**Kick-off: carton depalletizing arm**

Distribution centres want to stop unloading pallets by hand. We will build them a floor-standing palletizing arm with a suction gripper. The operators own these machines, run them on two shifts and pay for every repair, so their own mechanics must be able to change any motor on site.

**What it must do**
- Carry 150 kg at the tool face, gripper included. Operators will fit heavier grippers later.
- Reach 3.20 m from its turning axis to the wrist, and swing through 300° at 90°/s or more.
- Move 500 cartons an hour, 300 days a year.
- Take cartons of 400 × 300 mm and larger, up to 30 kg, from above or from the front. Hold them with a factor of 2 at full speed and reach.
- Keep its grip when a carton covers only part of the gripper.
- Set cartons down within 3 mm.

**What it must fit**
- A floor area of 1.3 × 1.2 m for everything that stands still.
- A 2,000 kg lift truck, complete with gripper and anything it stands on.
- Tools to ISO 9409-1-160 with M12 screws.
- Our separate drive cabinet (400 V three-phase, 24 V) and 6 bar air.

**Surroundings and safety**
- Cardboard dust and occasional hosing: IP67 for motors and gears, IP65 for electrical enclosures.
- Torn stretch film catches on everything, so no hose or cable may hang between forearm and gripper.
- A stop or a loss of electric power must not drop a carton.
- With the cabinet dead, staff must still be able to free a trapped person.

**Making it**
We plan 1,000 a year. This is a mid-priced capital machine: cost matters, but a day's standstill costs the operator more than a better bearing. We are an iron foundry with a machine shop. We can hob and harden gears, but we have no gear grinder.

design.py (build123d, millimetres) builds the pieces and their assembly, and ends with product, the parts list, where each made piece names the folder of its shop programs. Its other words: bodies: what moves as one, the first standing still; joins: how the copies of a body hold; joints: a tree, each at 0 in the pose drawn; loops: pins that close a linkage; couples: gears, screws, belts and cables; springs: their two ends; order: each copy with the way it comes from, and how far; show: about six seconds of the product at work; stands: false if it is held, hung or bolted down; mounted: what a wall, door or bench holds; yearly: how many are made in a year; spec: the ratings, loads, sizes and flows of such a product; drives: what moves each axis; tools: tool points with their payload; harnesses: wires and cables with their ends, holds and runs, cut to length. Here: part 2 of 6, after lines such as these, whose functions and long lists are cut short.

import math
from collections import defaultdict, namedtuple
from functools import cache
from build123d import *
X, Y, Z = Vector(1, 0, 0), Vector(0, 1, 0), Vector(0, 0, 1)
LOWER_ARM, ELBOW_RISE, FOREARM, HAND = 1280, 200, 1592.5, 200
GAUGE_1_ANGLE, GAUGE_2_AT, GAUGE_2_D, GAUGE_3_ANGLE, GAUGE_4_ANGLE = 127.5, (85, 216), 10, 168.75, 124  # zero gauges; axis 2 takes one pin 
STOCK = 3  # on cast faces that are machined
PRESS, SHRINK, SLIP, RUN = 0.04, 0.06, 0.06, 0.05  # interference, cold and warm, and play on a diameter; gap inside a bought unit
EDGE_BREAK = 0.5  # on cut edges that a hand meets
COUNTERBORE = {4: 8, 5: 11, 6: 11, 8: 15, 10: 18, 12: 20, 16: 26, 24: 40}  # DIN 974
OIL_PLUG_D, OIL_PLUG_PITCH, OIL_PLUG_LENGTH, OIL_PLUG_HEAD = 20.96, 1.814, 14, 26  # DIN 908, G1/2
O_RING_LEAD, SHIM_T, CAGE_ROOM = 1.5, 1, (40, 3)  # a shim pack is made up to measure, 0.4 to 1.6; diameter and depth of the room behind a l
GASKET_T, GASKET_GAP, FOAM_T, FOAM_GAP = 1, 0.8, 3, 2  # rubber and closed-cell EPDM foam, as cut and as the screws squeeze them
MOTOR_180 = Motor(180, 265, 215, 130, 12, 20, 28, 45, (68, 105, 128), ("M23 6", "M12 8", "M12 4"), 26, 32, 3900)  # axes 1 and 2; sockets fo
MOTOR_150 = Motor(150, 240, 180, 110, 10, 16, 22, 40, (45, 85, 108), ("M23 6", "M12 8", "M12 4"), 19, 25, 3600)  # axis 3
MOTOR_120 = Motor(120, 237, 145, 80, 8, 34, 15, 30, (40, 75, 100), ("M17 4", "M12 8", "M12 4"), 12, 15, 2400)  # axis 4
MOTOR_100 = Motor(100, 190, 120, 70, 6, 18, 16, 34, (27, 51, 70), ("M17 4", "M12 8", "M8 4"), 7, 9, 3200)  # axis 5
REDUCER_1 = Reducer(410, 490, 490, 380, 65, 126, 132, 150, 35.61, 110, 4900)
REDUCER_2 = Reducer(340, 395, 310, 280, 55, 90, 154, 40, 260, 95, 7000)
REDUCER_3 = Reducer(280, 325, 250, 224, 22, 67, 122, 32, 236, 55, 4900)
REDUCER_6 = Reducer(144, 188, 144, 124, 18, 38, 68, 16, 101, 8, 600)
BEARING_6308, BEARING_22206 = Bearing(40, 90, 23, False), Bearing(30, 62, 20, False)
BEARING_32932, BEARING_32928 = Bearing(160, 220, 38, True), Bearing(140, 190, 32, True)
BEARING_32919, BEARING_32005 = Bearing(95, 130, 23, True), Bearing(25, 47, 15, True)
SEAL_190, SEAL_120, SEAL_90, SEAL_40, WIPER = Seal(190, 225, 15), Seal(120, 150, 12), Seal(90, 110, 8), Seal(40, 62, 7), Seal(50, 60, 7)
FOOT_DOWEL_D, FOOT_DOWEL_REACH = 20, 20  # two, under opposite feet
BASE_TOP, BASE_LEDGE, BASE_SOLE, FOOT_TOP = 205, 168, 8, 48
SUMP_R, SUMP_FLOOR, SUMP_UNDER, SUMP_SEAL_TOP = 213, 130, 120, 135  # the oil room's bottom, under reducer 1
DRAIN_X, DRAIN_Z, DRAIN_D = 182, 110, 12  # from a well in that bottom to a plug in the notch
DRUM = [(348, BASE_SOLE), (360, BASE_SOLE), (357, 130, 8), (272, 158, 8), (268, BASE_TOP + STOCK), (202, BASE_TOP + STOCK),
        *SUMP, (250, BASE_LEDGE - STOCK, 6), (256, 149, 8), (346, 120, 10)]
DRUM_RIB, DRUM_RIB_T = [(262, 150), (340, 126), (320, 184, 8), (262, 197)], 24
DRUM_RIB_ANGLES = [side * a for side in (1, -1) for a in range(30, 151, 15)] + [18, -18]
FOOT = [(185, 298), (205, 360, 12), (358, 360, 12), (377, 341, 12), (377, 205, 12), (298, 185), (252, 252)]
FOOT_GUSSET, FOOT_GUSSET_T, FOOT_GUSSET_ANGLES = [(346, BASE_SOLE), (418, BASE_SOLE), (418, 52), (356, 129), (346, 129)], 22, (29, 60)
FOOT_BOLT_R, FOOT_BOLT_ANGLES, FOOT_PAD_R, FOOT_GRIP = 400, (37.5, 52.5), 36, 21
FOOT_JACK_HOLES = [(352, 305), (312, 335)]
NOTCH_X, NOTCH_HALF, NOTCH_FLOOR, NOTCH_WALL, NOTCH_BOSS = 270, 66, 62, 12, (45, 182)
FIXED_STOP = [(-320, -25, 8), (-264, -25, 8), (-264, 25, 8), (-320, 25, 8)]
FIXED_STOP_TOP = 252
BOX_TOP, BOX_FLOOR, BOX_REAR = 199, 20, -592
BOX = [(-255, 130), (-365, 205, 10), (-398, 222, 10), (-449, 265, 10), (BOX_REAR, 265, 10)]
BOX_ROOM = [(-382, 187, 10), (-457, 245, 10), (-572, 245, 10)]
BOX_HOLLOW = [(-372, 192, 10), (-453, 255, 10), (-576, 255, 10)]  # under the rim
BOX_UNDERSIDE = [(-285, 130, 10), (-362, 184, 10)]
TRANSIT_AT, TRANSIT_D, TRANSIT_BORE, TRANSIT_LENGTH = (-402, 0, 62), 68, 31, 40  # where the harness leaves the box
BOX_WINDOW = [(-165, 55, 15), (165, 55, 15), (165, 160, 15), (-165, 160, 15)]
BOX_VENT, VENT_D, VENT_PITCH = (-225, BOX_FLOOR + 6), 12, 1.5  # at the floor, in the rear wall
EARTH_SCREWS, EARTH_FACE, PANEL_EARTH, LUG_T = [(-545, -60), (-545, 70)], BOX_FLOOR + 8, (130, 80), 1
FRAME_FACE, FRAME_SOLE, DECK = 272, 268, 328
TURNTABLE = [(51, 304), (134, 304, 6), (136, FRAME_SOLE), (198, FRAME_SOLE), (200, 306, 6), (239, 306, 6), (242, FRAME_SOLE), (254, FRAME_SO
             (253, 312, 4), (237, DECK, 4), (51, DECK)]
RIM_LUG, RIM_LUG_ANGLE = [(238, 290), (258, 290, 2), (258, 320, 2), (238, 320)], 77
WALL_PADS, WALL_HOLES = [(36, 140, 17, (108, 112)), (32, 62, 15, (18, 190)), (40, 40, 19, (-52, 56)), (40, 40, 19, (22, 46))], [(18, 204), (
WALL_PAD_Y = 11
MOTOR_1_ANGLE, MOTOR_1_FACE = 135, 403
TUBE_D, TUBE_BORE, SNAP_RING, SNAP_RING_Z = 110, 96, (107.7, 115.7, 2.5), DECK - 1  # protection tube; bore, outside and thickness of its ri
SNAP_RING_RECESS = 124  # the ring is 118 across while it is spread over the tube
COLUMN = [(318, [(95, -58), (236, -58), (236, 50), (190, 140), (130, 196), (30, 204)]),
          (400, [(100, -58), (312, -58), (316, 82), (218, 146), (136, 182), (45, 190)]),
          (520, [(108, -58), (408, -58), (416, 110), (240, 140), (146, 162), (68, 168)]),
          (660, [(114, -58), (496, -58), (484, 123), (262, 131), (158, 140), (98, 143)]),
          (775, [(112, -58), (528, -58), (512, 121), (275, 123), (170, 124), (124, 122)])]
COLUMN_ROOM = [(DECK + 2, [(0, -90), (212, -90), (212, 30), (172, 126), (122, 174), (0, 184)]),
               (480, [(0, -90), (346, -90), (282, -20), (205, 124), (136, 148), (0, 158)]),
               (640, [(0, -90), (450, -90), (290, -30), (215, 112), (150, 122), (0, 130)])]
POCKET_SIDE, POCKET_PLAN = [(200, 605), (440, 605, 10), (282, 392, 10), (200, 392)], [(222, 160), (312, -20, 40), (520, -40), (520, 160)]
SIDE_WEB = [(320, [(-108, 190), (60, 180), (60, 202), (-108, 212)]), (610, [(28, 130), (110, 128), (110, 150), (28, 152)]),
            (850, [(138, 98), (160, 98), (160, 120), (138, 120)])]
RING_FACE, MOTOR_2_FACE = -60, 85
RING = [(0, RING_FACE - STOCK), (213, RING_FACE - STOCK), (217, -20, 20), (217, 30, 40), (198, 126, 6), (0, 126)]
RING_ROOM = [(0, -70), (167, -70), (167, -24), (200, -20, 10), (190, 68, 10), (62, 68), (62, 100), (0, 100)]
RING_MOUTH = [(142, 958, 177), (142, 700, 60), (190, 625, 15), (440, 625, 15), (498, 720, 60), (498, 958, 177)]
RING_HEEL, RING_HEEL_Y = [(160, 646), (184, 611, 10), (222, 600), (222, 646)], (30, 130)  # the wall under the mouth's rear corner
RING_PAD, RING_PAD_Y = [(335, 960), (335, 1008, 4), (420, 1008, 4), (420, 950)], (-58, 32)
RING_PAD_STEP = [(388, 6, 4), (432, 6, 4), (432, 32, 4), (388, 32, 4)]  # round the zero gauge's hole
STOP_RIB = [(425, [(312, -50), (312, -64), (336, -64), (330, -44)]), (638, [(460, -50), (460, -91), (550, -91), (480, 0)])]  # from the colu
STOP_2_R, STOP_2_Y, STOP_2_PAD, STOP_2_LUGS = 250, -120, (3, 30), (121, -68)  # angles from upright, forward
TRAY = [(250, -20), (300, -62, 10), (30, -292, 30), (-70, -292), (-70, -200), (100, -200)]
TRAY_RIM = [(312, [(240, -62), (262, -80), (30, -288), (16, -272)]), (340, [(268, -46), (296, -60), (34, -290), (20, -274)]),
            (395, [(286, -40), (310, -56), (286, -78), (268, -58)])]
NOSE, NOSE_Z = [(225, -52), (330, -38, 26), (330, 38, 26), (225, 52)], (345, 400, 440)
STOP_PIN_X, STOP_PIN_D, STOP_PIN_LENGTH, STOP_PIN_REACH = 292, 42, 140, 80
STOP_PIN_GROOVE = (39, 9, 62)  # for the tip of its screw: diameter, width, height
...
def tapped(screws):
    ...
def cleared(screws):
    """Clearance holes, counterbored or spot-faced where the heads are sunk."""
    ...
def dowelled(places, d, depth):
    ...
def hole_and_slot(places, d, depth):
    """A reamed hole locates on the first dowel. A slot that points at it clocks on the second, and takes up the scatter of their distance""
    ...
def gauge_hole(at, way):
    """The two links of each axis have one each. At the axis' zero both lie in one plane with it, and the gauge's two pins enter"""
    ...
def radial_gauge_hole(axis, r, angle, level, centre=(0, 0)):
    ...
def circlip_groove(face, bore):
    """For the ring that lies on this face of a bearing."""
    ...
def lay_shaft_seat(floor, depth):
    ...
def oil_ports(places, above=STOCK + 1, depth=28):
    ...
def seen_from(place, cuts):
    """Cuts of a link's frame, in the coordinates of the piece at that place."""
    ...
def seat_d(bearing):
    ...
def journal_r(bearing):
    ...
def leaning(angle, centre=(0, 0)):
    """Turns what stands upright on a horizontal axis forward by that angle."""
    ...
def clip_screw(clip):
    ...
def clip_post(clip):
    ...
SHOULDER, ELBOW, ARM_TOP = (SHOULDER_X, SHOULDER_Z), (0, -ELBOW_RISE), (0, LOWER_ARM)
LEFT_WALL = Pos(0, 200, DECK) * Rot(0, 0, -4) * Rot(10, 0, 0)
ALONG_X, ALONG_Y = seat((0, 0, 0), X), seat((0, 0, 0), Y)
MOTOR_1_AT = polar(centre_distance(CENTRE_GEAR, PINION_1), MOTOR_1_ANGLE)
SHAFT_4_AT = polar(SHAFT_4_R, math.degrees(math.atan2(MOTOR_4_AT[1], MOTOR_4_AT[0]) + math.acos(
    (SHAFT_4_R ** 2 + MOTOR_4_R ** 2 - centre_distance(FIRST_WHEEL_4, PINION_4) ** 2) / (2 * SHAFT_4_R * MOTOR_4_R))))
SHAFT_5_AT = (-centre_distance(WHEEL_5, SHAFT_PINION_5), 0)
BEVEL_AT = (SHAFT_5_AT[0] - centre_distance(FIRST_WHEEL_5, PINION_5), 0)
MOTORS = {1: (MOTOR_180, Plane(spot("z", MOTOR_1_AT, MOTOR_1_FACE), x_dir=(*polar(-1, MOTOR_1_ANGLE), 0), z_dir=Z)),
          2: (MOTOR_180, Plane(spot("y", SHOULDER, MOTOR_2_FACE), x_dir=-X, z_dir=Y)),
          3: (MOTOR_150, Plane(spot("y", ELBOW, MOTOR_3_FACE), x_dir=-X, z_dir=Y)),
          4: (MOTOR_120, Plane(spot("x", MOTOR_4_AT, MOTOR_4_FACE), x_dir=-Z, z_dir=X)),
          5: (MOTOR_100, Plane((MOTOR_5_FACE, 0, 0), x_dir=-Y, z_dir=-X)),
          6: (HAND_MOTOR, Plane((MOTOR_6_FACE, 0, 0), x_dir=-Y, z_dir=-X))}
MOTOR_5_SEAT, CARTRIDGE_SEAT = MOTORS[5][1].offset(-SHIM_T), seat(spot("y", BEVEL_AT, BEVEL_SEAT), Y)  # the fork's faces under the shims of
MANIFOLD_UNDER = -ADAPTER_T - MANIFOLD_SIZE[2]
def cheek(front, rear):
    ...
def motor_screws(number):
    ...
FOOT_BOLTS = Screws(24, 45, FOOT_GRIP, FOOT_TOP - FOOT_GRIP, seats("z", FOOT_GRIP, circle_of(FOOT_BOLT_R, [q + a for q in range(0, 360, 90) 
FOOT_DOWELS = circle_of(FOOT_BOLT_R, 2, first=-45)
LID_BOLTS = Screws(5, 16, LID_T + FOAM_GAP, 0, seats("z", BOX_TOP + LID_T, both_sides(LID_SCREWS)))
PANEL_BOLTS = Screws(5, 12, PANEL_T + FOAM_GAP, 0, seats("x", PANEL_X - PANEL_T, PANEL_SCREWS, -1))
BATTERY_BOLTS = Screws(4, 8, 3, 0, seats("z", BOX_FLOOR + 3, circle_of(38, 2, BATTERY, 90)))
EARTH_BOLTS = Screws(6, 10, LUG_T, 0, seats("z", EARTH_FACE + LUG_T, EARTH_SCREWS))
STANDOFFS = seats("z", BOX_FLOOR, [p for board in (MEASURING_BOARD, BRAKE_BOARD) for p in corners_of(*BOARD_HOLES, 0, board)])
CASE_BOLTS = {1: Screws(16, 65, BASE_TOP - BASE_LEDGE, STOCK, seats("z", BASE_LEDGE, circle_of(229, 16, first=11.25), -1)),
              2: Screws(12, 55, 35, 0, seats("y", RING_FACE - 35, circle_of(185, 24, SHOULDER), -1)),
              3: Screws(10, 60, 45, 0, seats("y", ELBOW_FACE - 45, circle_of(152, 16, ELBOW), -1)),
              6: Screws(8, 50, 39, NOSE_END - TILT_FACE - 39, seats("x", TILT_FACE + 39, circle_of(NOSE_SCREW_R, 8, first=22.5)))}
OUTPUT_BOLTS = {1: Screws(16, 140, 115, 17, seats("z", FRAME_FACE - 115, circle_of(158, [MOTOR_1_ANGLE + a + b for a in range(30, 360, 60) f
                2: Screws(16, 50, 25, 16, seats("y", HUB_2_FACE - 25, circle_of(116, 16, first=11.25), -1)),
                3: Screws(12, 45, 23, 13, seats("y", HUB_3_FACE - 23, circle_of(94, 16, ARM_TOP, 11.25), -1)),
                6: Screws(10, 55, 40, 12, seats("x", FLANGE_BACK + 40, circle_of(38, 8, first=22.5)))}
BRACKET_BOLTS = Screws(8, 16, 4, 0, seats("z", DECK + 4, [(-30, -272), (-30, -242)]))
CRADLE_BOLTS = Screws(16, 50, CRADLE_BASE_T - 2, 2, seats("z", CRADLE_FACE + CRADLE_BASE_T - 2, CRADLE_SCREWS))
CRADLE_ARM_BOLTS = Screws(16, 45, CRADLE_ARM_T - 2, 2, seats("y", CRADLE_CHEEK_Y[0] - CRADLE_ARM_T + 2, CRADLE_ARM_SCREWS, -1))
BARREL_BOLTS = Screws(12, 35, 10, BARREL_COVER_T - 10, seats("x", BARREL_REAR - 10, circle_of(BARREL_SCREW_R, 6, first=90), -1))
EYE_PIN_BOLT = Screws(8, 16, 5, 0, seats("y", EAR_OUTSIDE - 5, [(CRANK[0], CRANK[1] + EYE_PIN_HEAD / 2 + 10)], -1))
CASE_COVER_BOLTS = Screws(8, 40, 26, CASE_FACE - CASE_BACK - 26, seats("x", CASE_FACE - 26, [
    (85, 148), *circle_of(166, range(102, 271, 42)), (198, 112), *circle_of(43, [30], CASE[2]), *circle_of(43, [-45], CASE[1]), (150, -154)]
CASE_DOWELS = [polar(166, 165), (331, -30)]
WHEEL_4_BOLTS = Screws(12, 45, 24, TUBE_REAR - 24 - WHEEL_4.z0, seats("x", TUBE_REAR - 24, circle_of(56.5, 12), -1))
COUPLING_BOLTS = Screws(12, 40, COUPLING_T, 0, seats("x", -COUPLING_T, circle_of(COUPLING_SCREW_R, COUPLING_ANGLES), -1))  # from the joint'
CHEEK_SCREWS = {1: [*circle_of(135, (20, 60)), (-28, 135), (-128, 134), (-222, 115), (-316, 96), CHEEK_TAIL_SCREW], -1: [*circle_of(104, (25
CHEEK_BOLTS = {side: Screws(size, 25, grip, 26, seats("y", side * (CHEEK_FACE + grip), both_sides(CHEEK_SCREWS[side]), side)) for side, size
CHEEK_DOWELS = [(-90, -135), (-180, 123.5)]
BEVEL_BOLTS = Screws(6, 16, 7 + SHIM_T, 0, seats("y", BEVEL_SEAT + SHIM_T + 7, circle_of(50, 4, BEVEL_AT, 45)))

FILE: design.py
MANIFOLD_BOLTS = Screws(8, 40, MANIFOLD_SIZE[2], 0, seats("z", MANIFOLD_UNDER, corners_of(120, GALLERY_Y), -1))
EJECTOR_BOLTS = Screws(4, 55, EJECTOR_SIZE[2], 0, seats("z", EJECTOR_SIZE[2] - ADAPTER_T, circle_of(13, 2, (EJECTOR_X, GALLERY_Y / 2))))

STOP_PIN_SCREW = seat((NOSE[1][0], 0, NOSE_Z[0] + STOP_PIN_GROOVE[2]), X)
FRAME_PLUGS = [*seats("y", MOTOR_2_FACE, circle_of(128, (90, 270, 25), SHOULDER)), *seats("z", DECK - 1, [(-20, -112), (-75, -35)])]  # axis 1: filler, and vent that shows the level
DRAIN, VENT = seat((NOTCH_X, 0, DRAIN_Z), X), seat((BOX_REAR, *BOX_VENT), -X)
CASE_PLUGS = seats("x", CASE_BACK + 1, [(60, 105), (60, -115)], -1)
ELBOW_PLUGS = seats("y", ELBOW_BACK - 1, circle_of(106, (192, 270), ELBOW))
CHEEK_PLUGS = [seat(p, Y) for p in WRIST_PLUGS]
DAMPERS = [Plane(leaning(angle, centre) * seat((0, y, r), X * side).location)
           for centre, r, y, pad in (((0, 0), STOP_2_R, STOP_2_Y, STOP_2_PAD), (ARM_TOP, STOP_3_R, STOP_3_Y, STOP_3_PAD)) for angle, side in zip(pad, (-1, 1))]
AIR_FITTING = seat((1 - GLAND_R, -GLAND_Y, 0), -X)
GLAND_BOLTS = Screws(5, 30, GLAND_TOP - GLAND_FOOT, 0, seats("y", -GLAND_TOP, circle_of(GLAND_R - 8, 3), -1))
AIR_PLUG = seat(spot("x", polar(FLANGE_D / 2, AIR_ANGLE), AIR_X), spot("x", polar(1, AIR_ANGLE), 0))
AIR_IN_WALL, AIR_AT_FACE = Vector(0, -63, -STUB_SCREW_R), spot("x", polar(NOSE_SCREW_R, AIR_ANGLE), TILT_FACE)
NOSE_SEAT = TILT_FACE - REDUCER_6.seat + REDUCER_6.top
WIRE_WAY = [spot("x", polar(r, WIRE_ANGLE), x) for r, x in ((SLIP_RING_R, NOSE_END - SLIP_RING_DEPTH), (NOSE_SCREW_R, NOSE_SEAT), (NOSE_SCREW_R, TILT_FACE))] + [Vector(16, -63, 4)]
SLIP_RING_BACK = seat((HAND - FLANGE_T + SLIP_RING_DEPTH, 0, 0), -X)
TOOL_WIRE_WAY = polar(SLIP_RING_R, 195)  # y and z in the flange
TILT_RINGS = [seat((0, -TILT_PILOT, -STUB_SCREW_R), -Y), seat(AIR_AT_FACE, X)]  # where the air goes from piece to piece
NOSE_RINGS, FLANGE_RINGS = seats("x", NOSE_SEAT, [polar(NOSE_SCREW_R, AIR_ANGLE)], -1), [seat((HAND - FLANGE_RECESS_DEPTH, 0, 0), X)]
MANIFOLD_RINGS = seats("z", -ADAPTER_T, [(0, 0), (EJECTOR_X, 0), (EJECTOR_X, GALLERY_Y)])
GALLERY_Z = -ADAPTER_T - GALLERY_DOWN
SIDE_PORTS, WIDE_SIDE_PORTS = ([s for side in (1, -1) for s in seats("y", side * MANIFOLD_SIZE[1] / 2, [(PORT_PITCH * (k - (PORTS - 1) / 2), GALLERY_Z) for k in row], side)]
                               for row in ([k for k in range(PORTS) if k not in WIDE_PORTS], WIDE_PORTS))
END_PORTS = [*seats("x", MANIFOLD_SIZE[0] / 2, [(y, GALLERY_Z) for y in (-GALLERY_Y, GALLERY_Y)]),
             *seats("x", -MANIFOLD_SIZE[0] / 2, [(y, GALLERY_Z) for y in (-GALLERY_Y, 0, GALLERY_Y)], -1)]


# ======== Base

@cache
def base_casting():
    with BuildPart() as base:
        turned("z", DRUM)
        prism("y", DRUM_RIB, -DRUM_RIB_T / 2, DRUM_RIB_T / 2, at=[Rot(0, 0, a) for a in DRUM_RIB_ANGLES])
        for i, j, _ in corners_of(2, 2):
            prism("z", [(i * p[0], j * p[1], *p[2:]) for p in FOOT], BASE_SOLE, FOOT_TOP)
            prism("y", FOOT_GUSSET, -FOOT_GUSSET_T / 2, FOOT_GUSSET_T / 2, at=[Rot(0, 0, j * (90 - i * (90 - a))) for a in FOOT_GUSSET_ANGLES])
        bosses("z", [tuple(s.origin) for s in FOOT_BOLTS.seats], FOOT_PAD_R, -STOCK, BASE_SOLE)
        bosses("z", FOOT_DOWELS, FOOT_DOWEL_D + 4, -STOCK, BASE_SOLE)
        # the notch in front, through which the stop pin is changed
        prism("z", both_sides([(NOTCH_X - NOTCH_WALL, NOTCH_HALF + NOTCH_WALL, 10), (340, NOTCH_HALF + NOTCH_WALL), (350, 20)]), NOTCH_FLOOR - NOTCH_WALL, 126)
        prism("y", [(NOTCH_X - NOTCH_WALL, 120), (335, 120), (NOTCH_X - NOTCH_WALL, 152)], -NOTCH_HALF - NOTCH_WALL, NOTCH_HALF + NOTCH_WALL)
        prism("z", both_sides([(NOTCH_X, NOTCH_HALF, 10), (400, NOTCH_HALF + 4)]), NOTCH_FLOOR, BASE_TOP, CUT)
        turned("x", band(0, 11, NOTCH_X - 20, NOTCH_X + 18, 3), NOTCH_BOSS)
        prism("z", corners_of(NOTCH_X - DRAIN_X + 16, 40, 8, ((NOTCH_X + DRAIN_X) / 2 - 12, 0)), DRAIN_Z - 18, SUMP_UNDER + 6)
        bosses("z", [(DRAIN_X, 0)], DRAIN_D, DRAIN_Z - 8, SUMP_FLOOR, CUT)
        # the rear box for sockets and boards
        prism("z", both_sides(BOX), BASE_SOLE, BOX_TOP + STOCK)
        prism("z", FIXED_STOP, BOX_TOP, FIXED_STOP_TOP)
        prism("z", both_sides(BOX_ROOM), BOX_FLOOR, BASE_TOP, CUT)
        prism("z", both_sides(BOX_HOLLOW), BOX_FLOOR, BOX_TOP - 28, CUT)
        prism("z", both_sides(BOX_UNDERSIDE), 0, BOX_TOP - 16, CUT)
        prism("z", both_sides([(-240, 130), (-300, 130)]), 0, 135, CUT)
        prism("x", [(-46, BOX_FLOOR), (46, BOX_FLOOR), (46, TRANSIT_AT[2] + 46, 45), (-46, TRANSIT_AT[2] + 46, 45)], TRANSIT_AT[0], TRANSIT_AT[0] + TRANSIT_LENGTH)
        bosses("x", [TRANSIT_AT[1:]], TRANSIT_D / 2, TRANSIT_AT[0], TRANSIT_AT[0] + TRANSIT_LENGTH, CUT)
        prism("x", BOX_WINDOW, BOX_REAR - 1, BOX_REAR + 20, CUT)
        bosses("z", EARTH_SCREWS, 11, BOX_FLOOR, EARTH_FACE + STOCK)
    return base.part


BASE_CUTS = [*[Bore(seat((s.origin.X, s.origin.Y, 0), -Z), 2 * FOOT_PAD_R + 4) for s in FOOT_BOLTS.seats],
             *[Lead(s.offset(FOOT_BOLTS.sunk), COUNTERBORE[FOOT_BOLTS.size], EDGE_BREAK) for s in FOOT_BOLTS.seats],
             Bore(seat((0, 0, BASE_TOP), Z), 524), Bore(seat((0, 0, BASE_TOP), Z), REDUCER_1.pilot + SLIP, REDUCER_1.seat + 2, O_RING_LEAD),
             Bore(seat((0, 0, SUMP_SEAL_TOP), Z), SEAL_120.outside, SEAL_120.width, 1, 1),
             Drill(DRAIN, 19, 20, OIL_PLUG_D, 15, OIL_PLUG_PITCH), Drill(DRAIN, DRAIN_D, NOTCH_X - DRAIN_X),
             *[Bore(s, 2 * FOOT_DOWEL_D + 12) for s in seats("z", 0, FOOT_DOWELS, -1)], *hole_and_slot(seats("z", 0, FOOT_DOWELS, -1), FOOT_DOWEL_D + 0.05, FOOT_DOWEL_REACH + 2),
             *[Bore(s, 26) for s in seats("z", EARTH_FACE, EARTH_SCREWS)], radial_gauge_hole("z", 269.5, GAUGE_1_ANGLE, 190),
             Flat(seat((-480, 0, BOX_TOP - FOAM_GAP), Z), 270, 560, STOCK + FOAM_GAP + 1), Drill(VENT, VENT_D - VENT_PITCH, 18, VENT_D, 13, VENT_PITCH),
             *cleared(FOOT_BOLTS), *cleared(CASE_BOLTS[1]), *tapped(LID_BOLTS), *tapped(PANEL_BOLTS), *tapped(BATTERY_BOLTS), *tapped(EARTH_BOLTS),
             *[tap(s, 3, 7) for s in STANDOFFS],
             *[Drill(seat((i * x, j * y, FOOT_TOP), Z), 14, FOOT_TOP) for x, y in FOOT_JACK_HOLES for i, j, _ in corners_of(2, 2)]]


def make_base():
    with BuildPart() as base:
        add(base_casting())
        machine(BASE_CUTS)
    return base.part


# ======== Frame

def motor_seat(number):
    """The raised ring and the four pads that a motor stands on."""
    motor, place = MOTORS[number]
    for r, centres in ((motor.width / 2 - 3, [(0, 0)]), (motor.screw + 1, circle_of(motor.circle / 2, 4, first=45))):
        with Locations(*[place.location * Pos(*p, STOCK - 3) for p in centres]):
            Cylinder(r, 6)


def blind_bosses(number):
    """They keep the motor's screw holes out of the oil."""
    motor, place = MOTORS[number]
    with Locations(*[place.location * Pos(*p, -2 * motor.screw) for p in circle_of(motor.circle / 2, 4, first=45)]):
        Cylinder(motor.screw + 2, 2 * motor.screw + 6)


def motor_seat_cuts(number):
    (motor, place), screws = MOTORS[number], motor_screws(number)
    return [Bore(place, motor.width - 2), *[Bore(s.offset(-screws.grip), 2 * motor.screw + 4) for s in screws.seats], *tapped(screws)]


def lofted(axis, rows, r=0, mode=Mode.ADD, ruled=False):
    loft([section(axis, level, [(*p, r) for p in corners] if r else corners) for level, corners in rows], ruled=ruled, mode=mode)


@cache
def frame_casting():
    pedestal = [MOTORS[1][1].location]
    with BuildPart() as pocket:
        prism("y", POCKET_SIDE, -60, 170)
        prism("z", POCKET_PLAN, 380, 620, Mode.INTERSECT)
    with BuildPart() as frame:
        lofted("z", COLUMN, 14)
        lofted("z", COLUMN_ROOM, 12, CUT, ruled=True)
        lofted("z", SIDE_WEB, 6, ruled=True)
        turned("y", RING, SHOULDER)
        add(pocket.part, mode=CUT)
        turned("y", band(0, 205, -50, 78, 10), SHOULDER)
        prism("y", RING_HEEL, *RING_HEEL_Y)
        prism("y", RING_MOUTH, MOTOR_2_FACE + STOCK, 200, CUT)
        prism("y", RING_PAD, *RING_PAD_Y)
        prism("z", RING_PAD_STEP, RING_PAD[-1][1], RING_PAD[1][1] - 8)
        lofted("z", STOP_RIB, 3, ruled=True)
        for angle, side in zip(STOP_2_LUGS, (1, -1)):  # the lower arm's dampers meet these lugs
            prism("y", [(0, 196), (0, 272, 4), (side * 30, 272, 8), (side * 150, 158), (side * 140, 140)], STOP_2_Y - 16, -88, at=[leaning(angle, SHOULDER)])
            prism("x", [(-90, 194), (-90, 272), (-10, 205), (-10, 194)], 0, side * 32, at=[leaning(angle, SHOULDER)])
            prism("x", [(-90, 180), (-90, 226), (-30, 196), (-30, 180)], side * 30, side * 76, at=[leaning(angle, SHOULDER)])
        bosses("y", [SHOULDER], REDUCER_2.flange / 2 + 6, RING_FACE - STOCK, -150, CUT)
        turned("y", RING_ROOM, SHOULDER, CUT)
        blind_bosses(2)
        turned("z", TURNTABLE)
        prism("z", TRAY, DECK - 16, DECK)
        lofted("z", TRAY_RIM, ruled=True)
        with BuildPart():
            prism("z", NOSE, NOSE_Z[0], NOSE_Z[2])
            prism("y", [(NOSE[0][0], NOSE_Z[1]), (STOP_PIN_X - 32, NOSE_Z[2]), (NOSE[0][0], NOSE_Z[2])], NOSE[0][1], -NOSE[0][1], CUT)
        bosses("z", [(STOP_PIN_X, 0)], STOP_PIN_D / 2 - STOCK, NOSE_Z[0], NOSE_Z[0] + STOP_PIN_REACH - STOCK, CUT)
        with BuildPart():
            prism("y", CRADLE_SEAT, *CRADLE_SEAT_Y)
            prism("y", CRADLE_SEAT_ROOM, CRADLE_SEAT_Y[0] + 16, CRADLE_SEAT_Y[1], CUT)
            bosses("z", [(0, 0)], 240, FRAME_SOLE, DECK - 10, CUT)
        lofted("z", CRADLE_PIER, ruled=True)
        bosses("z", CRADLE_PADS, CRADLE_PAD_R, CRADLE_FACE - STOCK, CRADLE_FACE + STOCK)
        prism("z", corners_of(MOTOR_180.width, MOTOR_180.width, 14), DECK - 12 - MOTOR_1_FACE, -2, at=pedestal)
        prism("z", corners_of(MOTOR_180.width + 6, MOTOR_180.width + 6, 14), -2, MOTOR_180.length, CUT, pedestal)
        bosses("z", [(0, 0)], SNAP_RING_RECESS / 2 + 2, DECK, MOTOR_1_FACE, CUT)
        motor_seat(1)
        turned("z", [(0, FRAME_SOLE), (32, FRAME_SOLE), (32, DECK), (72, DECK + 4, 10), (72, 378, 8), (62, 386), (62, 410), (0, 410)], MOTOR_1_AT, CUT)
        # pads for the fork-lift pockets and the rating plate on the left wall
        for pad in WALL_PADS:
            prism("y", corners_of(*pad), -8, WALL_PAD_Y, at=[LEFT_WALL])
        prism("y", RIM_LUG, -8, 8, at=[Rot(0, 0, RIM_LUG_ANGLE)])
        clip_post(DECK_CLIP)
        clip_post(COLUMN_CLIP)
    return frame.part


FRAME_CUTS = [Bore(seat((0, 0, FRAME_SOLE), -Z), REDUCER_1.carrier + SLIP, FRAME_FACE - FRAME_SOLE, 1, 1), Bore(seat((0, 0, 304), -Z), TUBE_D, 26, 1, 1),
              Bore(seat((STOP_PIN_X, 0, NOSE_Z[0]), -Z), STOP_PIN_D + SLIP, STOP_PIN_REACH, 1),
              tap(STOP_PIN_SCREW, 8, 20), *[tap(Plane(LEFT_WALL * s.location), 8, 12) for s in seats("y", WALL_PAD_Y, WALL_HOLES)],
              Bore(seat((0, 0, SNAP_RING_Z), Z), SNAP_RING_RECESS, above=2), *motor_seat_cuts(1), Bore(MOTORS[1][1], MOTOR_180.pilot + SLIP, 20, O_RING_LEAD),
              Bore(MOTORS[2][1], 250), Bore(MOTORS[2][1], MOTOR_180.pilot + SLIP, 23, O_RING_LEAD), *tapped(motor_screws(2)),
              Bore(seat(spot("y", SHOULDER, RING_FACE), -Y), REDUCER_2.flange + 4), Bore(seat(spot("y", SHOULDER, RING_FACE), -Y), REDUCER_2.pilot + SLIP, 38, 1),
              Flat(seat((-187, -214, CRADLE_FACE), Z), 182, 308), *[Bore(s, 2 * CRADLE_PAD_R + 6) for s in seats("z", CRADLE_FACE, CRADLE_PADS)],
              *tapped(OUTPUT_BOLTS[1]), *tapped(CASE_BOLTS[2]), *tapped(CRADLE_BOLTS), *tapped(BRACKET_BOLTS),
              *tapped(clip_screw(DECK_CLIP)), *tapped(clip_screw(COLUMN_CLIP)), *oil_ports(FRAME_PLUGS, depth=32), radial_gauge_hole("z", 253.5, GAUGE_1_ANGLE, 284),
              *dowelled(seats("y", RING_PAD_Y[1], [tuple(Vector(SHOULDER) + GAUGE_2_AT)]), GAUGE_2_D, RING_PAD_Y[1] - RING_PAD_Y[0] + 1)]


def make_frame():
    with BuildPart() as frame:
        add(frame_casting())
        machine(FRAME_CUTS)
    return frame.part


# ======== Balancer castings

def cradle_arm(side, foot):
    """The arm that carries a trunnion bearing, on the left (1) or right (-1) of the balancer."""
    outside = BALANCER_Y + side * TRUNNION_OUTSIDE
    prism("y", wrapped([(*TRUNNION, CRADLE_BOSS_R), *foot]), outside, outside - side * CRADLE_ARM_T + (STOCK if side < 0 else 0))
    bosses("y", [TRUNNION], CRADLE_BOSS_R, outside, BALANCER_Y + side * (TRUNNION_FACE + 2))
    bosses("y", [TRUNNION], TRUNNION_COLLAR / 2 + 6, outside, BALANCER_Y + side * TRUNNION_FACE, CUT)


def trunnion_seat(side):
    mouth, depth = seat(spot("y", TRUNNION, BALANCER_Y + side * TRUNNION_OUTSIDE), Y * side), TRUNNION_OUTSIDE - TRUNNION_BEARING
    return [Bore(mouth, seat_d(BEARING_6308), depth, 1), circlip_groove(mouth.offset(BEARING_6308.width - depth), BEARING_6308.outside)]


@cache
def cradle_casting():
    top, wall = CRADLE_FACE + CRADLE_BASE_T, CRADLE_CHEEK_Y[1] - 2
    with BuildPart() as cradle:
        prism("z", CRADLE_BASE, CRADLE_FACE - STOCK, top)
        prism("y", CRADLE_CHEEK, CRADLE_CHEEK_Y[0] - STOCK, CRADLE_CHEEK_Y[1])
        cradle_arm(1, [(-320, 565, 66), (-272, 398, 12), (-188, 398, 12)])
        lofted("z", CRADLE_FOOT, 5, ruled=True)
        prism("x", [(wall, top - 2), (wall + 85, top - 2), (wall, top + 85)], -280, -260)
    return cradle.part

CRADLE_CUTS = [Flat(seat((-192, -160, CRADLE_FACE), -Z), 200, 480), Flat(seat((-224, CRADLE_CHEEK_Y[0], 478), -Y), 260, 200), *trunnion_seat(1),
               *cleared(CRADLE_BOLTS), *tapped(CRADLE_ARM_BOLTS), *dowelled(seats("y", CRADLE_CHEEK_Y[0], CRADLE_DOWELS, -1), 16, 17)]


def make_cradle():
    with BuildPart() as cradle:
        add(cradle_casting())
        machine(CRADLE_CUTS)
    return cradle.part


@cache
def cradle_arm_casting():
    with BuildPart() as arm:
        cradle_arm(-1, [(-306, 476, 16), (-214, 476, 16)])
    return arm.part


CRADLE_ARM_CUTS = [Flat(seat((-285, CRADLE_CHEEK_Y[0], 516), Y), 220, 120), *trunnion_seat(-1), *cleared(CRADLE_ARM_BOLTS),
                   *dowelled(seats("y", CRADLE_CHEEK_Y[0], CRADLE_DOWELS), 16.02, 17)]


def make_cradle_arm():
    with BuildPart() as arm:
        add(cradle_arm_casting())
        machine(CRADLE_ARM_CUTS)
    return arm.part


STEP_RADII = [BARREL[-1][0], *[coil.outer / 2 + 3 for coil in reversed(COILS.values())][:-1], BARREL[0][0]]
BARREL_STEPS = [(r, coil.front) for k, coil in enumerate(reversed(COILS.values())) for r in STEP_RADII[k:k + 2]]
# In place of the breather, a jack screw pushes on the drawbar's tail and holds the springs while the eye is pinned or freed
JACK = seat((BARREL_REAR - BARREL_COVER_T - 14, 0, 0), -X)
BARREL_FLANGE = [(*p, 85) for p in circle_of(BARREL_FLANGE_R, 6, first=90)]


@cache
def balancer_housing_casting():
    with BuildPart() as housing:
        prism("x", BARREL_FLANGE, BARREL_REAR - STOCK, BARREL_REAR + BARREL_FLANGE_T)
        bosses("y", [(0, 0)], 44, -TRUNNION_FACE - STOCK, TRUNNION_FACE + STOCK)
        prism("y", [(62, 170), (76, 206, 10), (124, 206, 10), (138, 170)], -9, 9)  # lifting lug
        prism("y", corners_of(*TRUNNION_LUG), -BARREL_R, BARREL_R)
        bosses("x", [(0, 0)], BARREL_BORE + 6, BARREL_REAR - STOCK, BARREL_WALL, CUT)
        turned("x", [*BARREL, *BARREL_STEPS])
    return housing.part


BALANCER_HOUSING_CUTS = [Flat(seat((BARREL_REAR, 0, 0), -X), 400, 430), Bore(seat((BARREL_REAR, 0, 0), -X), 2 * BARREL_BORE - 1, 8, 1),
                         Bore(seat((BARREL_NOSE, 0, 0), X), 226), Bore(seat((BARREL_NOSE, 0, 0), X), GUIDE_COLLAR[0] + 1, GUIDE_COLLAR[1], 0.5),
                         Bore(seat((BARREL_NOSE - GUIDE_COLLAR[1], 0, 0), X), GUIDE_D, BARREL_NOSE - GUIDE_COLLAR[1] - BARREL_WALL + 2, 1, 1),
                         *[cut for s in (seat((0, TRUNNION_FACE, 0), Y), seat((0, -TRUNNION_FACE, 0), -Y)) for cut in (
                             Bore(s, 92), Bore(s, TRUNNION_COLLAR, TRUNNION_FACE - TRUNNION_SEAT, 0.5),
                             Drill(s.offset(TRUNNION_SEAT - TRUNNION_FACE), TRUNNION_THREAD - TRUNNION_PITCH, 30, TRUNNION_THREAD, 26, TRUNNION_PITCH))],
                         Drill(seat((100, 9, 191), Y), 14, 20),
                         *[tap(s.offset(-BARREL_BOLTS.grip), BARREL_BOLTS.size, BARREL_FLANGE_T + 4) for s in BARREL_BOLTS.seats]]  # right through, for the long studs on which the cover is let off


def make_balancer_housing():
    with BuildPart() as housing:
        add(balancer_housing_casting())
        machine(BALANCER_HOUSING_CUTS)
    return housing.part


@cache
def balancer_cover_casting():
    back = BARREL_REAR - BARREL_COVER_T
    with BuildPart() as cover:
        extrude(section("x", BARREL_REAR + STOCK, BARREL_FLANGE), BARREL_COVER_T + STOCK, dir=-X)
        fillet(cover.faces().sort_by(Axis.X)[0].edges(), 5)
        turned("x", [(0, back + 1), (160, back + 1), (70, back - 14, 40), (0, back - 14)])
        turned("x", [(0, BARREL_REAR + STOCK), (158, BARREL_REAR + STOCK), (154, back + 13, 6), (68, back + 2, 30), (32, back + 2), (26, JACK.origin.X + JACK_BOSS_T),
                     (0, JACK.origin.X + JACK_BOSS_T)], mode=CUT)
    return cover.part


BALANCER_COVER_CUTS = [Flat(seat((BARREL_REAR, 0, 0), X), 400, 430), *cleared(BARREL_BOLTS),
                       Drill(JACK, JACK_THREAD - JACK_PITCH, JACK_BOSS_T + 7, JACK_THREAD, JACK_BOSS_T + 4, JACK_PITCH)]


def make_balancer_cover():
    with BuildPart() as cover:
        add(balancer_cover_casting())
        machine(BALANCER_COVER_CUTS)
    return cover.part


# ======== Lower arm

def arm_outline(row, wall=0):
    _, rear, front, flat_rear, flat_front, inner, bevel, outer = row
    rear, front, inner, outer, slant = rear + wall, front - wall, inner - wall, outer + wall, 0.4 * wall
    return [(x, y, ARM_EDGE) for x, y in ((front - ARM_BEVEL, inner), (front, inner - ARM_BEVEL), (front, bevel + slant), (flat_front - slant, outer),
                                          (flat_rear + slant, outer), (rear, bevel + slant), (rear, inner - ARM_BEVEL), (rear + ARM_BEVEL, inner))]


CORE_WINDOWS = [seat((rear, (inner - ARM_BEVEL + bevel) / 2, z), (-1, 0, -0.05)) for z, rear, _, _, _, inner, bevel, _ in CORE_WINDOW_ROWS]


def arm_boss_y(z):
    return -160 - (z - 400) / 14


def stop_pad(centre, r, half, angles, y0, y1):
    pad = sketch(band(r - half, r + half, y0, y1, 4), lambda p: Vector(0, p[1], p[0])).moved(leaning(angles[0], centre))
    revolve(pad, Axis(spot("y", centre, 0), Y), angles[1] - angles[0])


@cache
def lower_arm_casting():
    with BuildPart() as room:
        loft([section("z", row[0], arm_outline(row, ARM_WALL)) for row in ARM_ROWS])
        bosses("y", [(0, 0)], HUB_2_R + 22, -420, -140, CUT)
        bosses("y", [ARM_TOP], HUB_3_R + 16, -420, -140, CUT)
        prism("y", band(-200, 200, ARM_ROOM_END, LOWER_ARM + 1), -420, -140, CUT)
    with BuildPart() as arm:
        loft([section("z", row[0], arm_outline(row)) for row in ARM_ROWS])
        for row, way in ((ARM_ROWS[0], Y), (ARM_ROWS[-1], -Y)):  # the round ends
            revolve(section("z", row[0], [(0, row[5]), *arm_outline(row)[:4], (0, row[7])]), Axis((0, 0, row[0]), way), 180)
        for y0, y1 in ((BALANCER_Y + EAR_GAP / 2, ARM_ROWS[0][5] - 1), (EAR_OUTSIDE - STOCK, BALANCER_Y - EAR_GAP / 2)):  # ears for the balancer's eye
            prism("y", wrapped([(*CRANK, EAR_R), (-70, -15, 112)]), y0, y1)
        bosses("y", [CRANK], SEAL_40.bore / 2, BALANCER_Y + EAR_GAP / 2, BALANCER_Y + EYE_STACK / 2 - STOCK)
        stop_pad((0, 0), STOP_2_R, 42, STOP_2_PAD, -170, STOP_2_Y + 18)
        stop_pad(ARM_TOP, STOP_3_R, 28, STOP_3_PAD, -222, STOP_3_Y + 15)
        for x, z in ARM_BOSSES:
            turned("y", band(0, 13, arm_boss_y(z) - 18, arm_boss_y(z), 3), (x, z))
        prism("y", corners_of(62, 26, 12, (34, 350)), -176, -165)
        for x, z, y in ARM_OUTER_PADS:
            prism("y", corners_of(28, 56, 13, (x, z)), y - 4, y + 14)
        for bar, y in ARM_OUTER_BARS:
            prism("y", corners_of(*bar), y, y + 10)
        turned("y", band(0, 13, ARM_OUTER_BOSS[2], ARM_OUTER_BOSS[2] + 11, 2), ARM_OUTER_BOSS)
        prism("x", corners_of(52, 70, 10, ARM_FRONT_PAD), ARM_FRONT_PAD_X - 16, ARM_FRONT_PAD_X)
        add(room.part, mode=CUT)
        turned("y", [(0, HUB_2_FLOOR), (HUB_2_R - 6, HUB_2_FLOOR, 8), (HUB_2_R + 6, -400), (0, -400)], mode=CUT)
        turned("y", [(0, HUB_3_FLOOR), (HUB_3_R - 4, HUB_3_FLOOR, 8), (HUB_3_R + 4, -400), (0, -400)], ARM_TOP, CUT)
        bosses("y", [ARM_TOP], REDUCER_3.neck / 2 + 5, -200, HUB_3_FACE + 4, CUT)
        bosses("y", [(0, 0)], 92, -150, HUB_2_FACE - 25, CUT)
        bosses("y", [ARM_TOP], 74, -200, HUB_3_FACE - 20, CUT)
        for clip in (HUB_2_CLIP, HUB_3_CLIP):
            clip_post(clip)
        for clip, side in ((HUB_2_CLIP, 1), (HUB_3_CLIP, -1)):  # the harness enters and leaves by these openings
            prism("z", corners_of(76, 46, 22), 30, 135, CUT, [seat(clip.at, Vector(clip.along) * side).location])
        with Locations(*[s.location for s in CORE_WINDOWS]):
            Cylinder(CORE_WINDOW_D / 2, 3 * ARM_WALL, mode=CUT)
    return arm.part


LOWER_ARM_CUTS = [Bore(seat((0, HUB_2_FACE + 4, 0), Y), REDUCER_2.carrier + SLIP, 4, 1, 1), Bore(seat(spot("y", ARM_TOP, HUB_3_FACE + 4), Y), REDUCER_3.carrier + SLIP, 4, 1, 1),
                  Bore(seat(spot("y", CRANK, EAR_OUTSIDE), -Y), 2 * EAR_R + 1), Bore(EYE_PIN_BOLT.seats[0].offset(-EYE_PIN_BOLT.grip), 32),
                  Bore(seat(spot("y", CRANK, EAR_OUTSIDE), -Y), EYE_PIN_HEAD, BALANCER_Y - EAR_GAP / 2 - EAR_OUTSIDE + 1, 1),
                  Bore(seat(spot("y", CRANK, BALANCER_Y + EYE_STACK / 2 - STOCK), -Y), EYE_PIN_HEAD - 2, STOCK),  # the inner ear's pad, faced through that bore
                  *dowelled(seats("y", BALANCER_Y + EYE_STACK / 2, [CRANK], -1), EYE_PIN_TIP, 20),
                  *dowelled(seats("y", STOP_2_Y + 18, [GAUGE_2_AT]), GAUGE_2_D, 15), radial_gauge_hole("y", ARM_ROWS[-1][2], GAUGE_3_ANGLE, -270, ARM_TOP),
                  *cleared(OUTPUT_BOLTS[2]), *cleared(OUTPUT_BOLTS[3]), *tapped(EYE_PIN_BOLT), *[tap(s, 8, 15) for s in DAMPERS],
                  *tapped(clip_screw(HUB_2_CLIP)), *tapped(clip_screw(HUB_3_CLIP)),
                  *[tap(s, 8, 9) for s in seats("x", ARM_FRONT_PAD_X, circle_of(16, 2, ARM_FRONT_PAD, 90))]]  # for the user's hose holder


def make_lower_arm():
    with BuildPart() as arm:
        add(lower_arm_casting())
        machine(LOWER_ARM_CUTS)
    return arm.part


# ======== Arm housing and gear case

@cache
def arm_housing_casting():
    with BuildPart() as housing:
        prism("x", wrapped(CASE), CASE_FACE - STOCK, CASE_FRONT)
        fillet(housing.faces().sort_by(Axis.X)[-1].edges(), CASE_EDGE)
        prism("x", corners_of(MOTOR_120.width + 8, MOTOR_120.width + 8, 10, MOTOR_4_AT), CASE_FLOOR, MOTOR_4_FACE + STOCK)
        prism("z", CASE_RIB, *CASE_RIB_Z)
        with BuildPart() as pads:
            prism("z", TOP_PAD, 100, TOP_PAD_Z)
            prism("y", SIDE_PAD, 95, SIDE_PAD_Y)
            fillet(pads.faces().sort_by(Axis.Z)[-1].edges() + pads.faces().sort_by(Axis.Y)[-1].edges(), 4)
        bosses("y", [(150, 78), (205, 74)], 11, 80, 122)
        prism("x", [(-88, 80), (-88, 126, 4), (-20, 126), (-20, 80)], 252, HOUSING_FRONT)  # lug for the zero mark of axis 4
        turned("y", ELBOW_RING, ELBOW)
        prism("x", [(-115, -300), (-115, -60), (55, -100), (-70, -200, 80)], 88, 108)
        for angle, side in zip(STOP_3_LUGS, (-1, 1)):  # the lower arm's dampers meet these lugs
            prism("x", [(-209, 169), (-209, 236, 6), (-175, 236, 10), (-70, 200), (-112, 146), (-148, 146), (-148, 169)], 0, side * 26, at=[leaning(angle, ELBOW)])
        stop_pad(ELBOW, 174, 7, (STOP_3_LUGS[1] + 2, STOP_3_LUGS[0] - 2), -207, -140)
        stop_pad(ELBOW, 169, 11, (STOP_3_LUGS[1] + 2, STOP_3_LUGS[0] - 2), -149, -124)
        clip_post(ELBOW_CLIP)
        bosses("x", [(0, 0)], 116, CASE_FRONT - 2, HOUSING_FRONT + STOCK, CUT)
        with BuildPart(mode=CUT) as room:
            prism("x", wrapped(CASE, CASE_RIM), CASE_FACE - STOCK, CASE_FLOOR)
            fillet(room.faces().sort_by(Axis.X)[-1].edges(), 10)
            bosses("x", [(0, 0)], 108, CASE_FLOOR, CASE_FRONT)
        turned("x", HOUSING)
        blind_bosses(4)
        bosses("x", [SHAFT_4_AT], 36, SHAFT_4_ENDS[1] - CUP_SEAT, CASE_FLOOR)
        bosses("x", [MOTOR_4_AT], MOTOR_120.pilot / 2 - STOCK, CASE_FLOOR, MOTOR_4_FACE + STOCK, CUT)
        prism("y", corners_of(MOTOR_150.width + 8, MOTOR_150.width + 8, 8, ELBOW), MOTOR_3_FACE - 2, 140, CUT)
        prism("y", corners_of(MOTOR_150.width + 6, MOTOR_150.width + 6, 10, ELBOW), ELBOW_BACK, MOTOR_3_FACE - 2)
        motor_seat(3)
        bosses("y", [ELBOW], ELBOW_RING[0][0], ELBOW_FACE, MOTOR_3_FACE + STOCK, CUT)
    return housing.part


ARM_HOUSING_CUTS = [Bore(seat((HOUSING_FRONT, 0, 0), X), 272), Bore(seat((HOUSING_FRONT, 0, 0), X), SEAL_190.outside, SEAL_190.width + 2, 1),
                    Bore(seat((HOUSING_FRONT - SEAL_190.width - 2, 0, 0), X), seat_d(BEARING_32932), HOUSING_FRONT - SEAL_190.width - 2 - FRONT_BEARING_X, 1, 1),
                    Flat(seat((CASE_FACE, 82, 0), -X), 540, 370), Bore(seat((HOUSING[0][1], 0, 0), -X), seat_d(BEARING_32928), REAR_BEARING_X - HOUSING[0][1], 1),
                    *lay_shaft_seat(seat(spot("x", SHAFT_4_AT, SHAFT_4_ENDS[1]), -X), CUP_SEAT), *[Lead(MOTORS[k][1], MOTORS[k][0].pilot + SLIP, O_RING_LEAD) for k in (3, 4)],
                    Bore(MOTORS[4][1], 176), Bore(seat(spot("x", MOTOR_4_AT, CASE_FLOOR), -X), MOTOR_120.pilot + SLIP, MOTOR_4_FACE - CASE_FLOOR + STOCK + 1),
                    *motor_seat_cuts(3), Bore(seat(spot("y", ELBOW, -125), -Y), MOTOR_150.pilot + SLIP, 29),
                    Bore(seat(spot("y", ELBOW, ELBOW_FACE), -Y), REDUCER_3.flange + 3), Bore(seat(spot("y", ELBOW, ELBOW_FACE), -Y), REDUCER_3.pilot + SLIP, 24, 1),
                    *tapped(CASE_BOLTS[3]), *tapped(motor_screws(4)), *tapped(CASE_COVER_BOLTS), *tapped(clip_screw(ELBOW_CLIP)),
                    *dowelled(seats("x", CASE_FACE, CASE_DOWELS, -1), 8, 14), *oil_ports(ELBOW_PLUGS, depth=22),
                    radial_gauge_hole("y", ELBOW_RING[3][0], GAUGE_3_ANGLE, -141, ELBOW), gauge_hole(spot("x", polar(127, GAUGE_4_ANGLE), HOUSING_FRONT), X)]


def make_arm_housing():
    with BuildPart() as housing:
        add(arm_housing_casting())
        machine(ARM_HOUSING_CUTS)
    return housing.part


@cache
def gear_case_cover_casting():
    inside = CASE_BACK + CASE_COVER_WALL
    with BuildPart() as cover:
        prism("x", wrapped(CASE), CASE_BACK, CASE_FACE + STOCK)
        fillet(cover.faces().sort_by(Axis.X)[0].edges(), CASE_EDGE)
        with BuildPart(mode=CUT) as room:
            prism("x", wrapped(CASE, CASE_RIM), inside, CASE_FACE + STOCK)
            fillet(room.faces().sort_by(Axis.X)[0].edges(), 10)
        turned("x", band(0, 70, CASE_BACK - 7, inside + 8, 4))
        bosses("x", [SHAFT_4_AT], 36, inside, SHAFT_4_ENDS[0] - SHIM_T + CUP_SEAT)
        bosses("x", [tuple(s.origin)[1:] for s in CASE_PLUGS], 19, inside, inside + 10)
        clip_post(REAR_CLIP)
        clip_post(CASE_CLIP)
        bosses("x", [(0, 0)], SEAL_90.bore / 2 + 4, CASE_BACK - 7, CASE_FACE, CUT)
    return cover.part


# Both gear covers carry a lay shaft's bearing: they lie metal on metal, on dowels, sealed with anaerobic flange sealant.
GEAR_CASE_COVER_CUTS = [Flat(seat((CASE_FACE, 82, 0), X), 540, 370), Bore(seat((CASE_BACK - 7, 0, 0), -X), SEAL_90.outside, SEAL_90.width + 2, 1),
                        *lay_shaft_seat(seat(spot("x", SHAFT_4_AT, SHAFT_4_ENDS[0] - SHIM_T), X), CUP_SEAT),
                        *cleared(CASE_COVER_BOLTS), *hole_and_slot(seats("x", CASE_FACE, CASE_DOWELS), 8.02, 14), *oil_ports(CASE_PLUGS),
                        *tapped(clip_screw(REAR_CLIP)), *tapped(clip_screw(CASE_CLIP))]


def make_gear_case_cover():
    with BuildPart() as cover:
        add(gear_case_cover_casting())
        machine(GEAR_CASE_COVER_CUTS)
    return cover.part


# ======== Forearm tube and extender: z along axis 4

TUBE_COLLAR, TUBE_NECK = HOUSING_FRONT + 3, TUBE_FRONT - COUPLING_T
TUBE_JOURNALS = [(journal_r(BEARING_32928), TUBE_REAR, -1), (journal_r(BEARING_32928), -95), (76, -60), (76, 205), (journal_r(BEARING_32932), 218),
                 (journal_r(BEARING_32932), FRONT_BEARING_X + BEARING_32932.width), (SEAL_190.bore / 2, FRONT_BEARING_X + BEARING_32932.width, -1.5),
                 (SEAL_190.bore / 2, TUBE_COLLAR), (116, TUBE_COLLAR, -1), (116, TUBE_COLLAR + 12, -EDGE_BREAK)]
TUBE_SKIN = [(97, TUBE_COLLAR + 14, 6), (97, 538, 20), (86, 560, 20)]
TUBE_COUPLING = [(86, TUBE_NECK - 3), (90, TUBE_NECK - 3, -EDGE_BREAK), (90, TUBE_NECK), (COUPLING_R, TUBE_NECK, -EDGE_BREAK), (COUPLING_R, TUBE_FRONT, -1),
                 ((SPIGOT_D - SLIP) / 2, TUBE_FRONT), ((SPIGOT_D - SLIP) / 2, TUBE_FRONT + 5, -1)]
TUBE_CORE = [(75, TUBE_FRONT + 5), (75, 556, 20), (86, 534, 20), (86, 320, 20), (65, 265, 20), (65, -50, 20), (42, -125, 20), (42, TUBE_REAR)]
FOREARM_TUBE_CUTS = [*seen_from(ALONG_X, [*tapped(WHEEL_4_BOLTS), radial_gauge_hole("x", TUBE_JOURNALS[-1][0], GAUGE_4_ANGLE, TUBE_COLLAR + 6)]),
                     *seen_from(ALONG_X.offset(-TUBE_FRONT), cleared(COUPLING_BOLTS))]


def tube_pads():
    for side in (1, -1):
        with BuildPart() as pad:
            prism("x", [(v, u, r) for u, v, r in TUBE_PAD], side * 60, side * TUBE_PAD_Y)
            fillet(pad.faces().sort_by(Axis.X)[-(side > 0)].edges(), 4)
            bosses("z", [(0, 0)], 90, TUBE_COLLAR, TUBE_FRONT, CUT)
        add(pad.part)
    length, width, r = NECK_PAD
    prism("x", corners_of(width, length, r, (0, NECK_PAD_X)), TUBE_CORE[0][0] + 5, NECK_PAD_Y)


def make_forearm_tube():
    with BuildPart() as tube:
        turned("z", [*TUBE_JOURNALS, *TUBE_SKIN, *TUBE_COUPLING, *TUBE_CORE])
        tube_pads()
        machine(FOREARM_TUBE_CUTS)
    return tube.part


EXTENDER_NECK = EXTENDER - COUPLING_T
EXTENDER_SKIN = [(121, 0, -EDGE_BREAK), (123, 22, 30), (121, 54, 6), (89, 58, 6)]
EXTENDER_COUPLING = [(89, EXTENDER_NECK - 3), (92, EXTENDER_NECK - 3, -EDGE_BREAK), (92, EXTENDER_NECK), *[(p[0], p[1] - TUBE_FRONT + EXTENDER, *p[2:]) for p in TUBE_COUPLING[3:]]]
EXTENDER_BORE = [(80, EXTENDER + 5), (80, 7), (SPIGOT_D / 2, 7), (SPIGOT_D / 2, 0, -1)]
ARM_EXTENDER_CUTS = [*seen_from(ALONG_X, tapped(COUPLING_BOLTS)), *seen_from(ALONG_X.offset(-EXTENDER), cleared(COUPLING_BOLTS))]


def make_arm_extender():
    with BuildPart() as extender:
        turned("z", [*EXTENDER_SKIN, *EXTENDER_COUPLING, *EXTENDER_BORE])
        machine(ARM_EXTENDER_CUTS)
    return extender.part


# ======== Wrist castings

def fork_sections(rows):
    return [(x, both_sides([(-width, right, r), (width, left, r)])) for x, width, left, right, r in rows]


@cache
def wrist_fork_casting():
    _, width, left, right, edge = FORK_ROWS[-1]
    with BuildPart() as room:
        lofted("x", fork_sections(FORK_ROOM))
        prism("x", corners_of(300, 300), MOTOR_5_SEAT.origin.X - STOCK, MOTOR_5_FACE + 14, CUT)  # the wall that carries motor 5
        bosses("x", [(0, 0)], MOTOR_100.pilot / 2 - STOCK, MOTOR_5_FACE - 10, MOTOR_5_FACE + 20)
        bosses("x", [(0, 0)], SPIGOT_D / 2 - STOCK, FORK_REAR - STOCK, FORK_ROOM[0][0] + 1)
    with BuildPart() as fork:
        lofted("x", fork_sections(FORK_ROWS))
        revolve(section("x", 0, [(-width, 0), (width, 0), (width, left, edge), (-width, right, edge)]), Axis.Y, 180)
        turned("x", [(0, FORK_REAR - STOCK), (COUPLING_R, FORK_REAR - STOCK), (COUPLING_R, -484, 6), (104, -470), (0, -470)])
        for side, rows in CHEEK_ROWS.items():
            prism("y", cheek(*rows[0][1:]), side * 30, side * (CHEEK_FACE + STOCK))
        prism("y", corners_of(30, 30, 4, (right + 2, 0)), -CHEEK_FACE + 4, -FORK_GAP)  # lug for the zero mark of axis 5
        prism("z", both_sides([(FORK_SLOT, FORK_GAP, 45), (200, FORK_GAP)]), -200, 200, CUT)
        add(room.part, mode=CUT)
        blind_bosses(5)
        bosses("y", [tuple(clip_screw(WRIST_CLIP).seats[0].origin)[::2]], 10, -CHEEK_FLOOR, 22 - CHEEK_FLOOR)
        for side in (1, -1):
            turned("y", [(0, side * TILT_BOSS), (72, side * TILT_BOSS, 10), (75.5, side * CHEEK_FLOOR), (0, side * CHEEK_FLOOR)])
            prism("y", cheek(*CHEEK_ROOM[side][0][1:]), GEAR_FLOOR if side > 0 else -CHEEK_FLOOR, side * 150, CUT)
        turned("y", [(0, 89), (30, 89, 4), (34, GEAR_FLOOR), (0, GEAR_FLOOR)], SHAFT_5_AT)
        bosses("y", [BEVEL_AT], BEVEL_FLANGE_R, GEAR_FLOOR, BEVEL_SEAT + STOCK)
        bosses("y", [(0, 0)], SEAL_90.bore / 2 + 4, -CHEEK_FACE, CHEEK_FACE, CUT)
        bosses("y", [BEVEL_AT], BEVEL_CASE_D / 2 - STOCK, 60, CHEEK_FACE, CUT)
        bosses("y", circle_of(74, 2, BEVEL_AT, 90), 10, 80, CHEEK_FLOOR, CUT)  # oil ways to the bevel gears
        prism("y", CHEEK_WINDOW, -CHEEK_FACE, -50, CUT)
        clip_post(HAND_CLIP)
    return fork.part


WRIST_FORK_CUTS = [Bore(seat((FORK_REAR, 0, 0), -X), 2 * COUPLING_R + 6), Bore(seat((FORK_REAR, 0, 0), -X), SPIGOT_D, 7, 1),
                   *seen_from(Plane((-FORK_REAR, 0, 0)), tapped(COUPLING_BOLTS)),
                   Bore(MOTOR_5_SEAT, 140), Bore(MOTOR_5_SEAT, MOTOR_100.pilot + SLIP, 14, O_RING_LEAD), *tapped(motor_screws(5)),
                   *[cut for side, mouth in ((1, GEAR_FLOOR), (-1, GLAND_FOOT)) for cut in (
                       Flat(seat((CHEEK_MIDDLE, side * CHEEK_FACE, 0), Y * side), 600, 300), *tapped(CHEEK_BOLTS[side]),
                       Bore(seat((0, side * mouth, 0), Y * side), seat_d(BEARING_32919), BEARING_32919.width + mouth - CHEEK_FLOOR, 1),
                       Bore(seat((0, side * (CHEEK_FLOOR - BEARING_32919.width), 0), Y * side), SEAL_90.outside, SEAL_90.width + 1, 1, 1))],
                   *lay_shaft_seat(seat(spot("y", SHAFT_5_AT, SHAFT_5_ENDS[0]), Y), CUP_SEAT), gauge_hole((FORK_ROWS[-1][3] + 17, -118, 0), X),
                   Bore(CARTRIDGE_SEAT, 2 * BEVEL_FLANGE_R + 4), Bore(CARTRIDGE_SEAT, BEVEL_CASE_D + SLIP, 16, 1),
                   Bore(seat((0, -GLAND_FOOT, 0), -Y), 2 * GLAND_R + 2), *tapped(GLAND_BOLTS),
                   *tapped(BEVEL_BOLTS), *dowelled(seats("y", CHEEK_FACE, CHEEK_DOWELS), 8, 15), *tapped(clip_screw(WRIST_CLIP)), *tapped(clip_screw(HAND_CLIP))]


def make_wrist_fork():
    with BuildPart() as fork:
        add(wrist_fork_casting())
        machine(WRIST_FORK_CUTS)
        across = fork.faces().filter_by(Axis.Y).sort_by(Axis.Y)
        break_edges(across[0], across[-1], fork.faces().filter_by(Axis.X).sort_by(Axis.X)[0])
    return fork.part


def cheek_dome(side, rows):
    for part in (rows[:2], rows[1:]):
        lofted("y", [(side * y, cheek(front, rear)) for y, front, rear in part])

def cheek_shell(side, plugs=(), screws=()):
    """The bosses of oil plugs and screws are left standing in the room, so that they join the shell all round their spot faces."""
    skin = CHEEK_ROWS[side]
    cheek_dome(side, [(CHEEK_FACE - STOCK, *skin[0][1:]), *skin[1:]])
    with BuildPart(mode=Mode.PRIVATE) as room:
        cheek_dome(side, CHEEK_ROOM[side])
        for x, y, z in plugs:
            turned("y", [(0, y - OIL_PLUG_LENGTH), (PLUG_BOSS_R - 1, y - OIL_PLUG_LENGTH, 2), (PLUG_BOSS_R + 1, skin[-1][0]), (0, skin[-1][0])], (x, z), CUT)
        for centre in screws:
            turned("y", solid([(SCREW_BOSS_R, WHEEL_5.z1, -SCREW_BOSS_CHAMFER), (SCREW_BOSS_R + 1, skin[-1][0])]), centre, CUT)
    add(room.part, mode=CUT)


@cache
def wrist_gear_cover_casting():
    inside = CHEEK_ROOM[1][-1][0]
    with BuildPart() as cover:
        cheek_shell(1, WRIST_PLUGS, both_sides(CHEEK_SCREWS[1]))
        turned("y", [(0, SHAFT_5_ENDS[1] + SHIM_T - CUP_SEAT), (35, SHAFT_5_ENDS[1] + SHIM_T - CUP_SEAT, 3), (40, inside + 2), (0, inside + 2)], SHAFT_5_AT)
        turned("y", [(0, 178), (72, 178), (73, 187), (0, 187)])
        bosses("y", COVER_SCREWS, 7, inside - 12, inside + 2)
    return cover.part


CAP_SEATS = {d: seat(spot("y", at, CHEEK_ROWS[1][-1][0]), Y) for d, at in ((HUB_CAP_D, (0, 0)), (SHAFT_CAP_D, SHAFT_5_AT), (PINION_CAP_D, BEVEL_AT))}
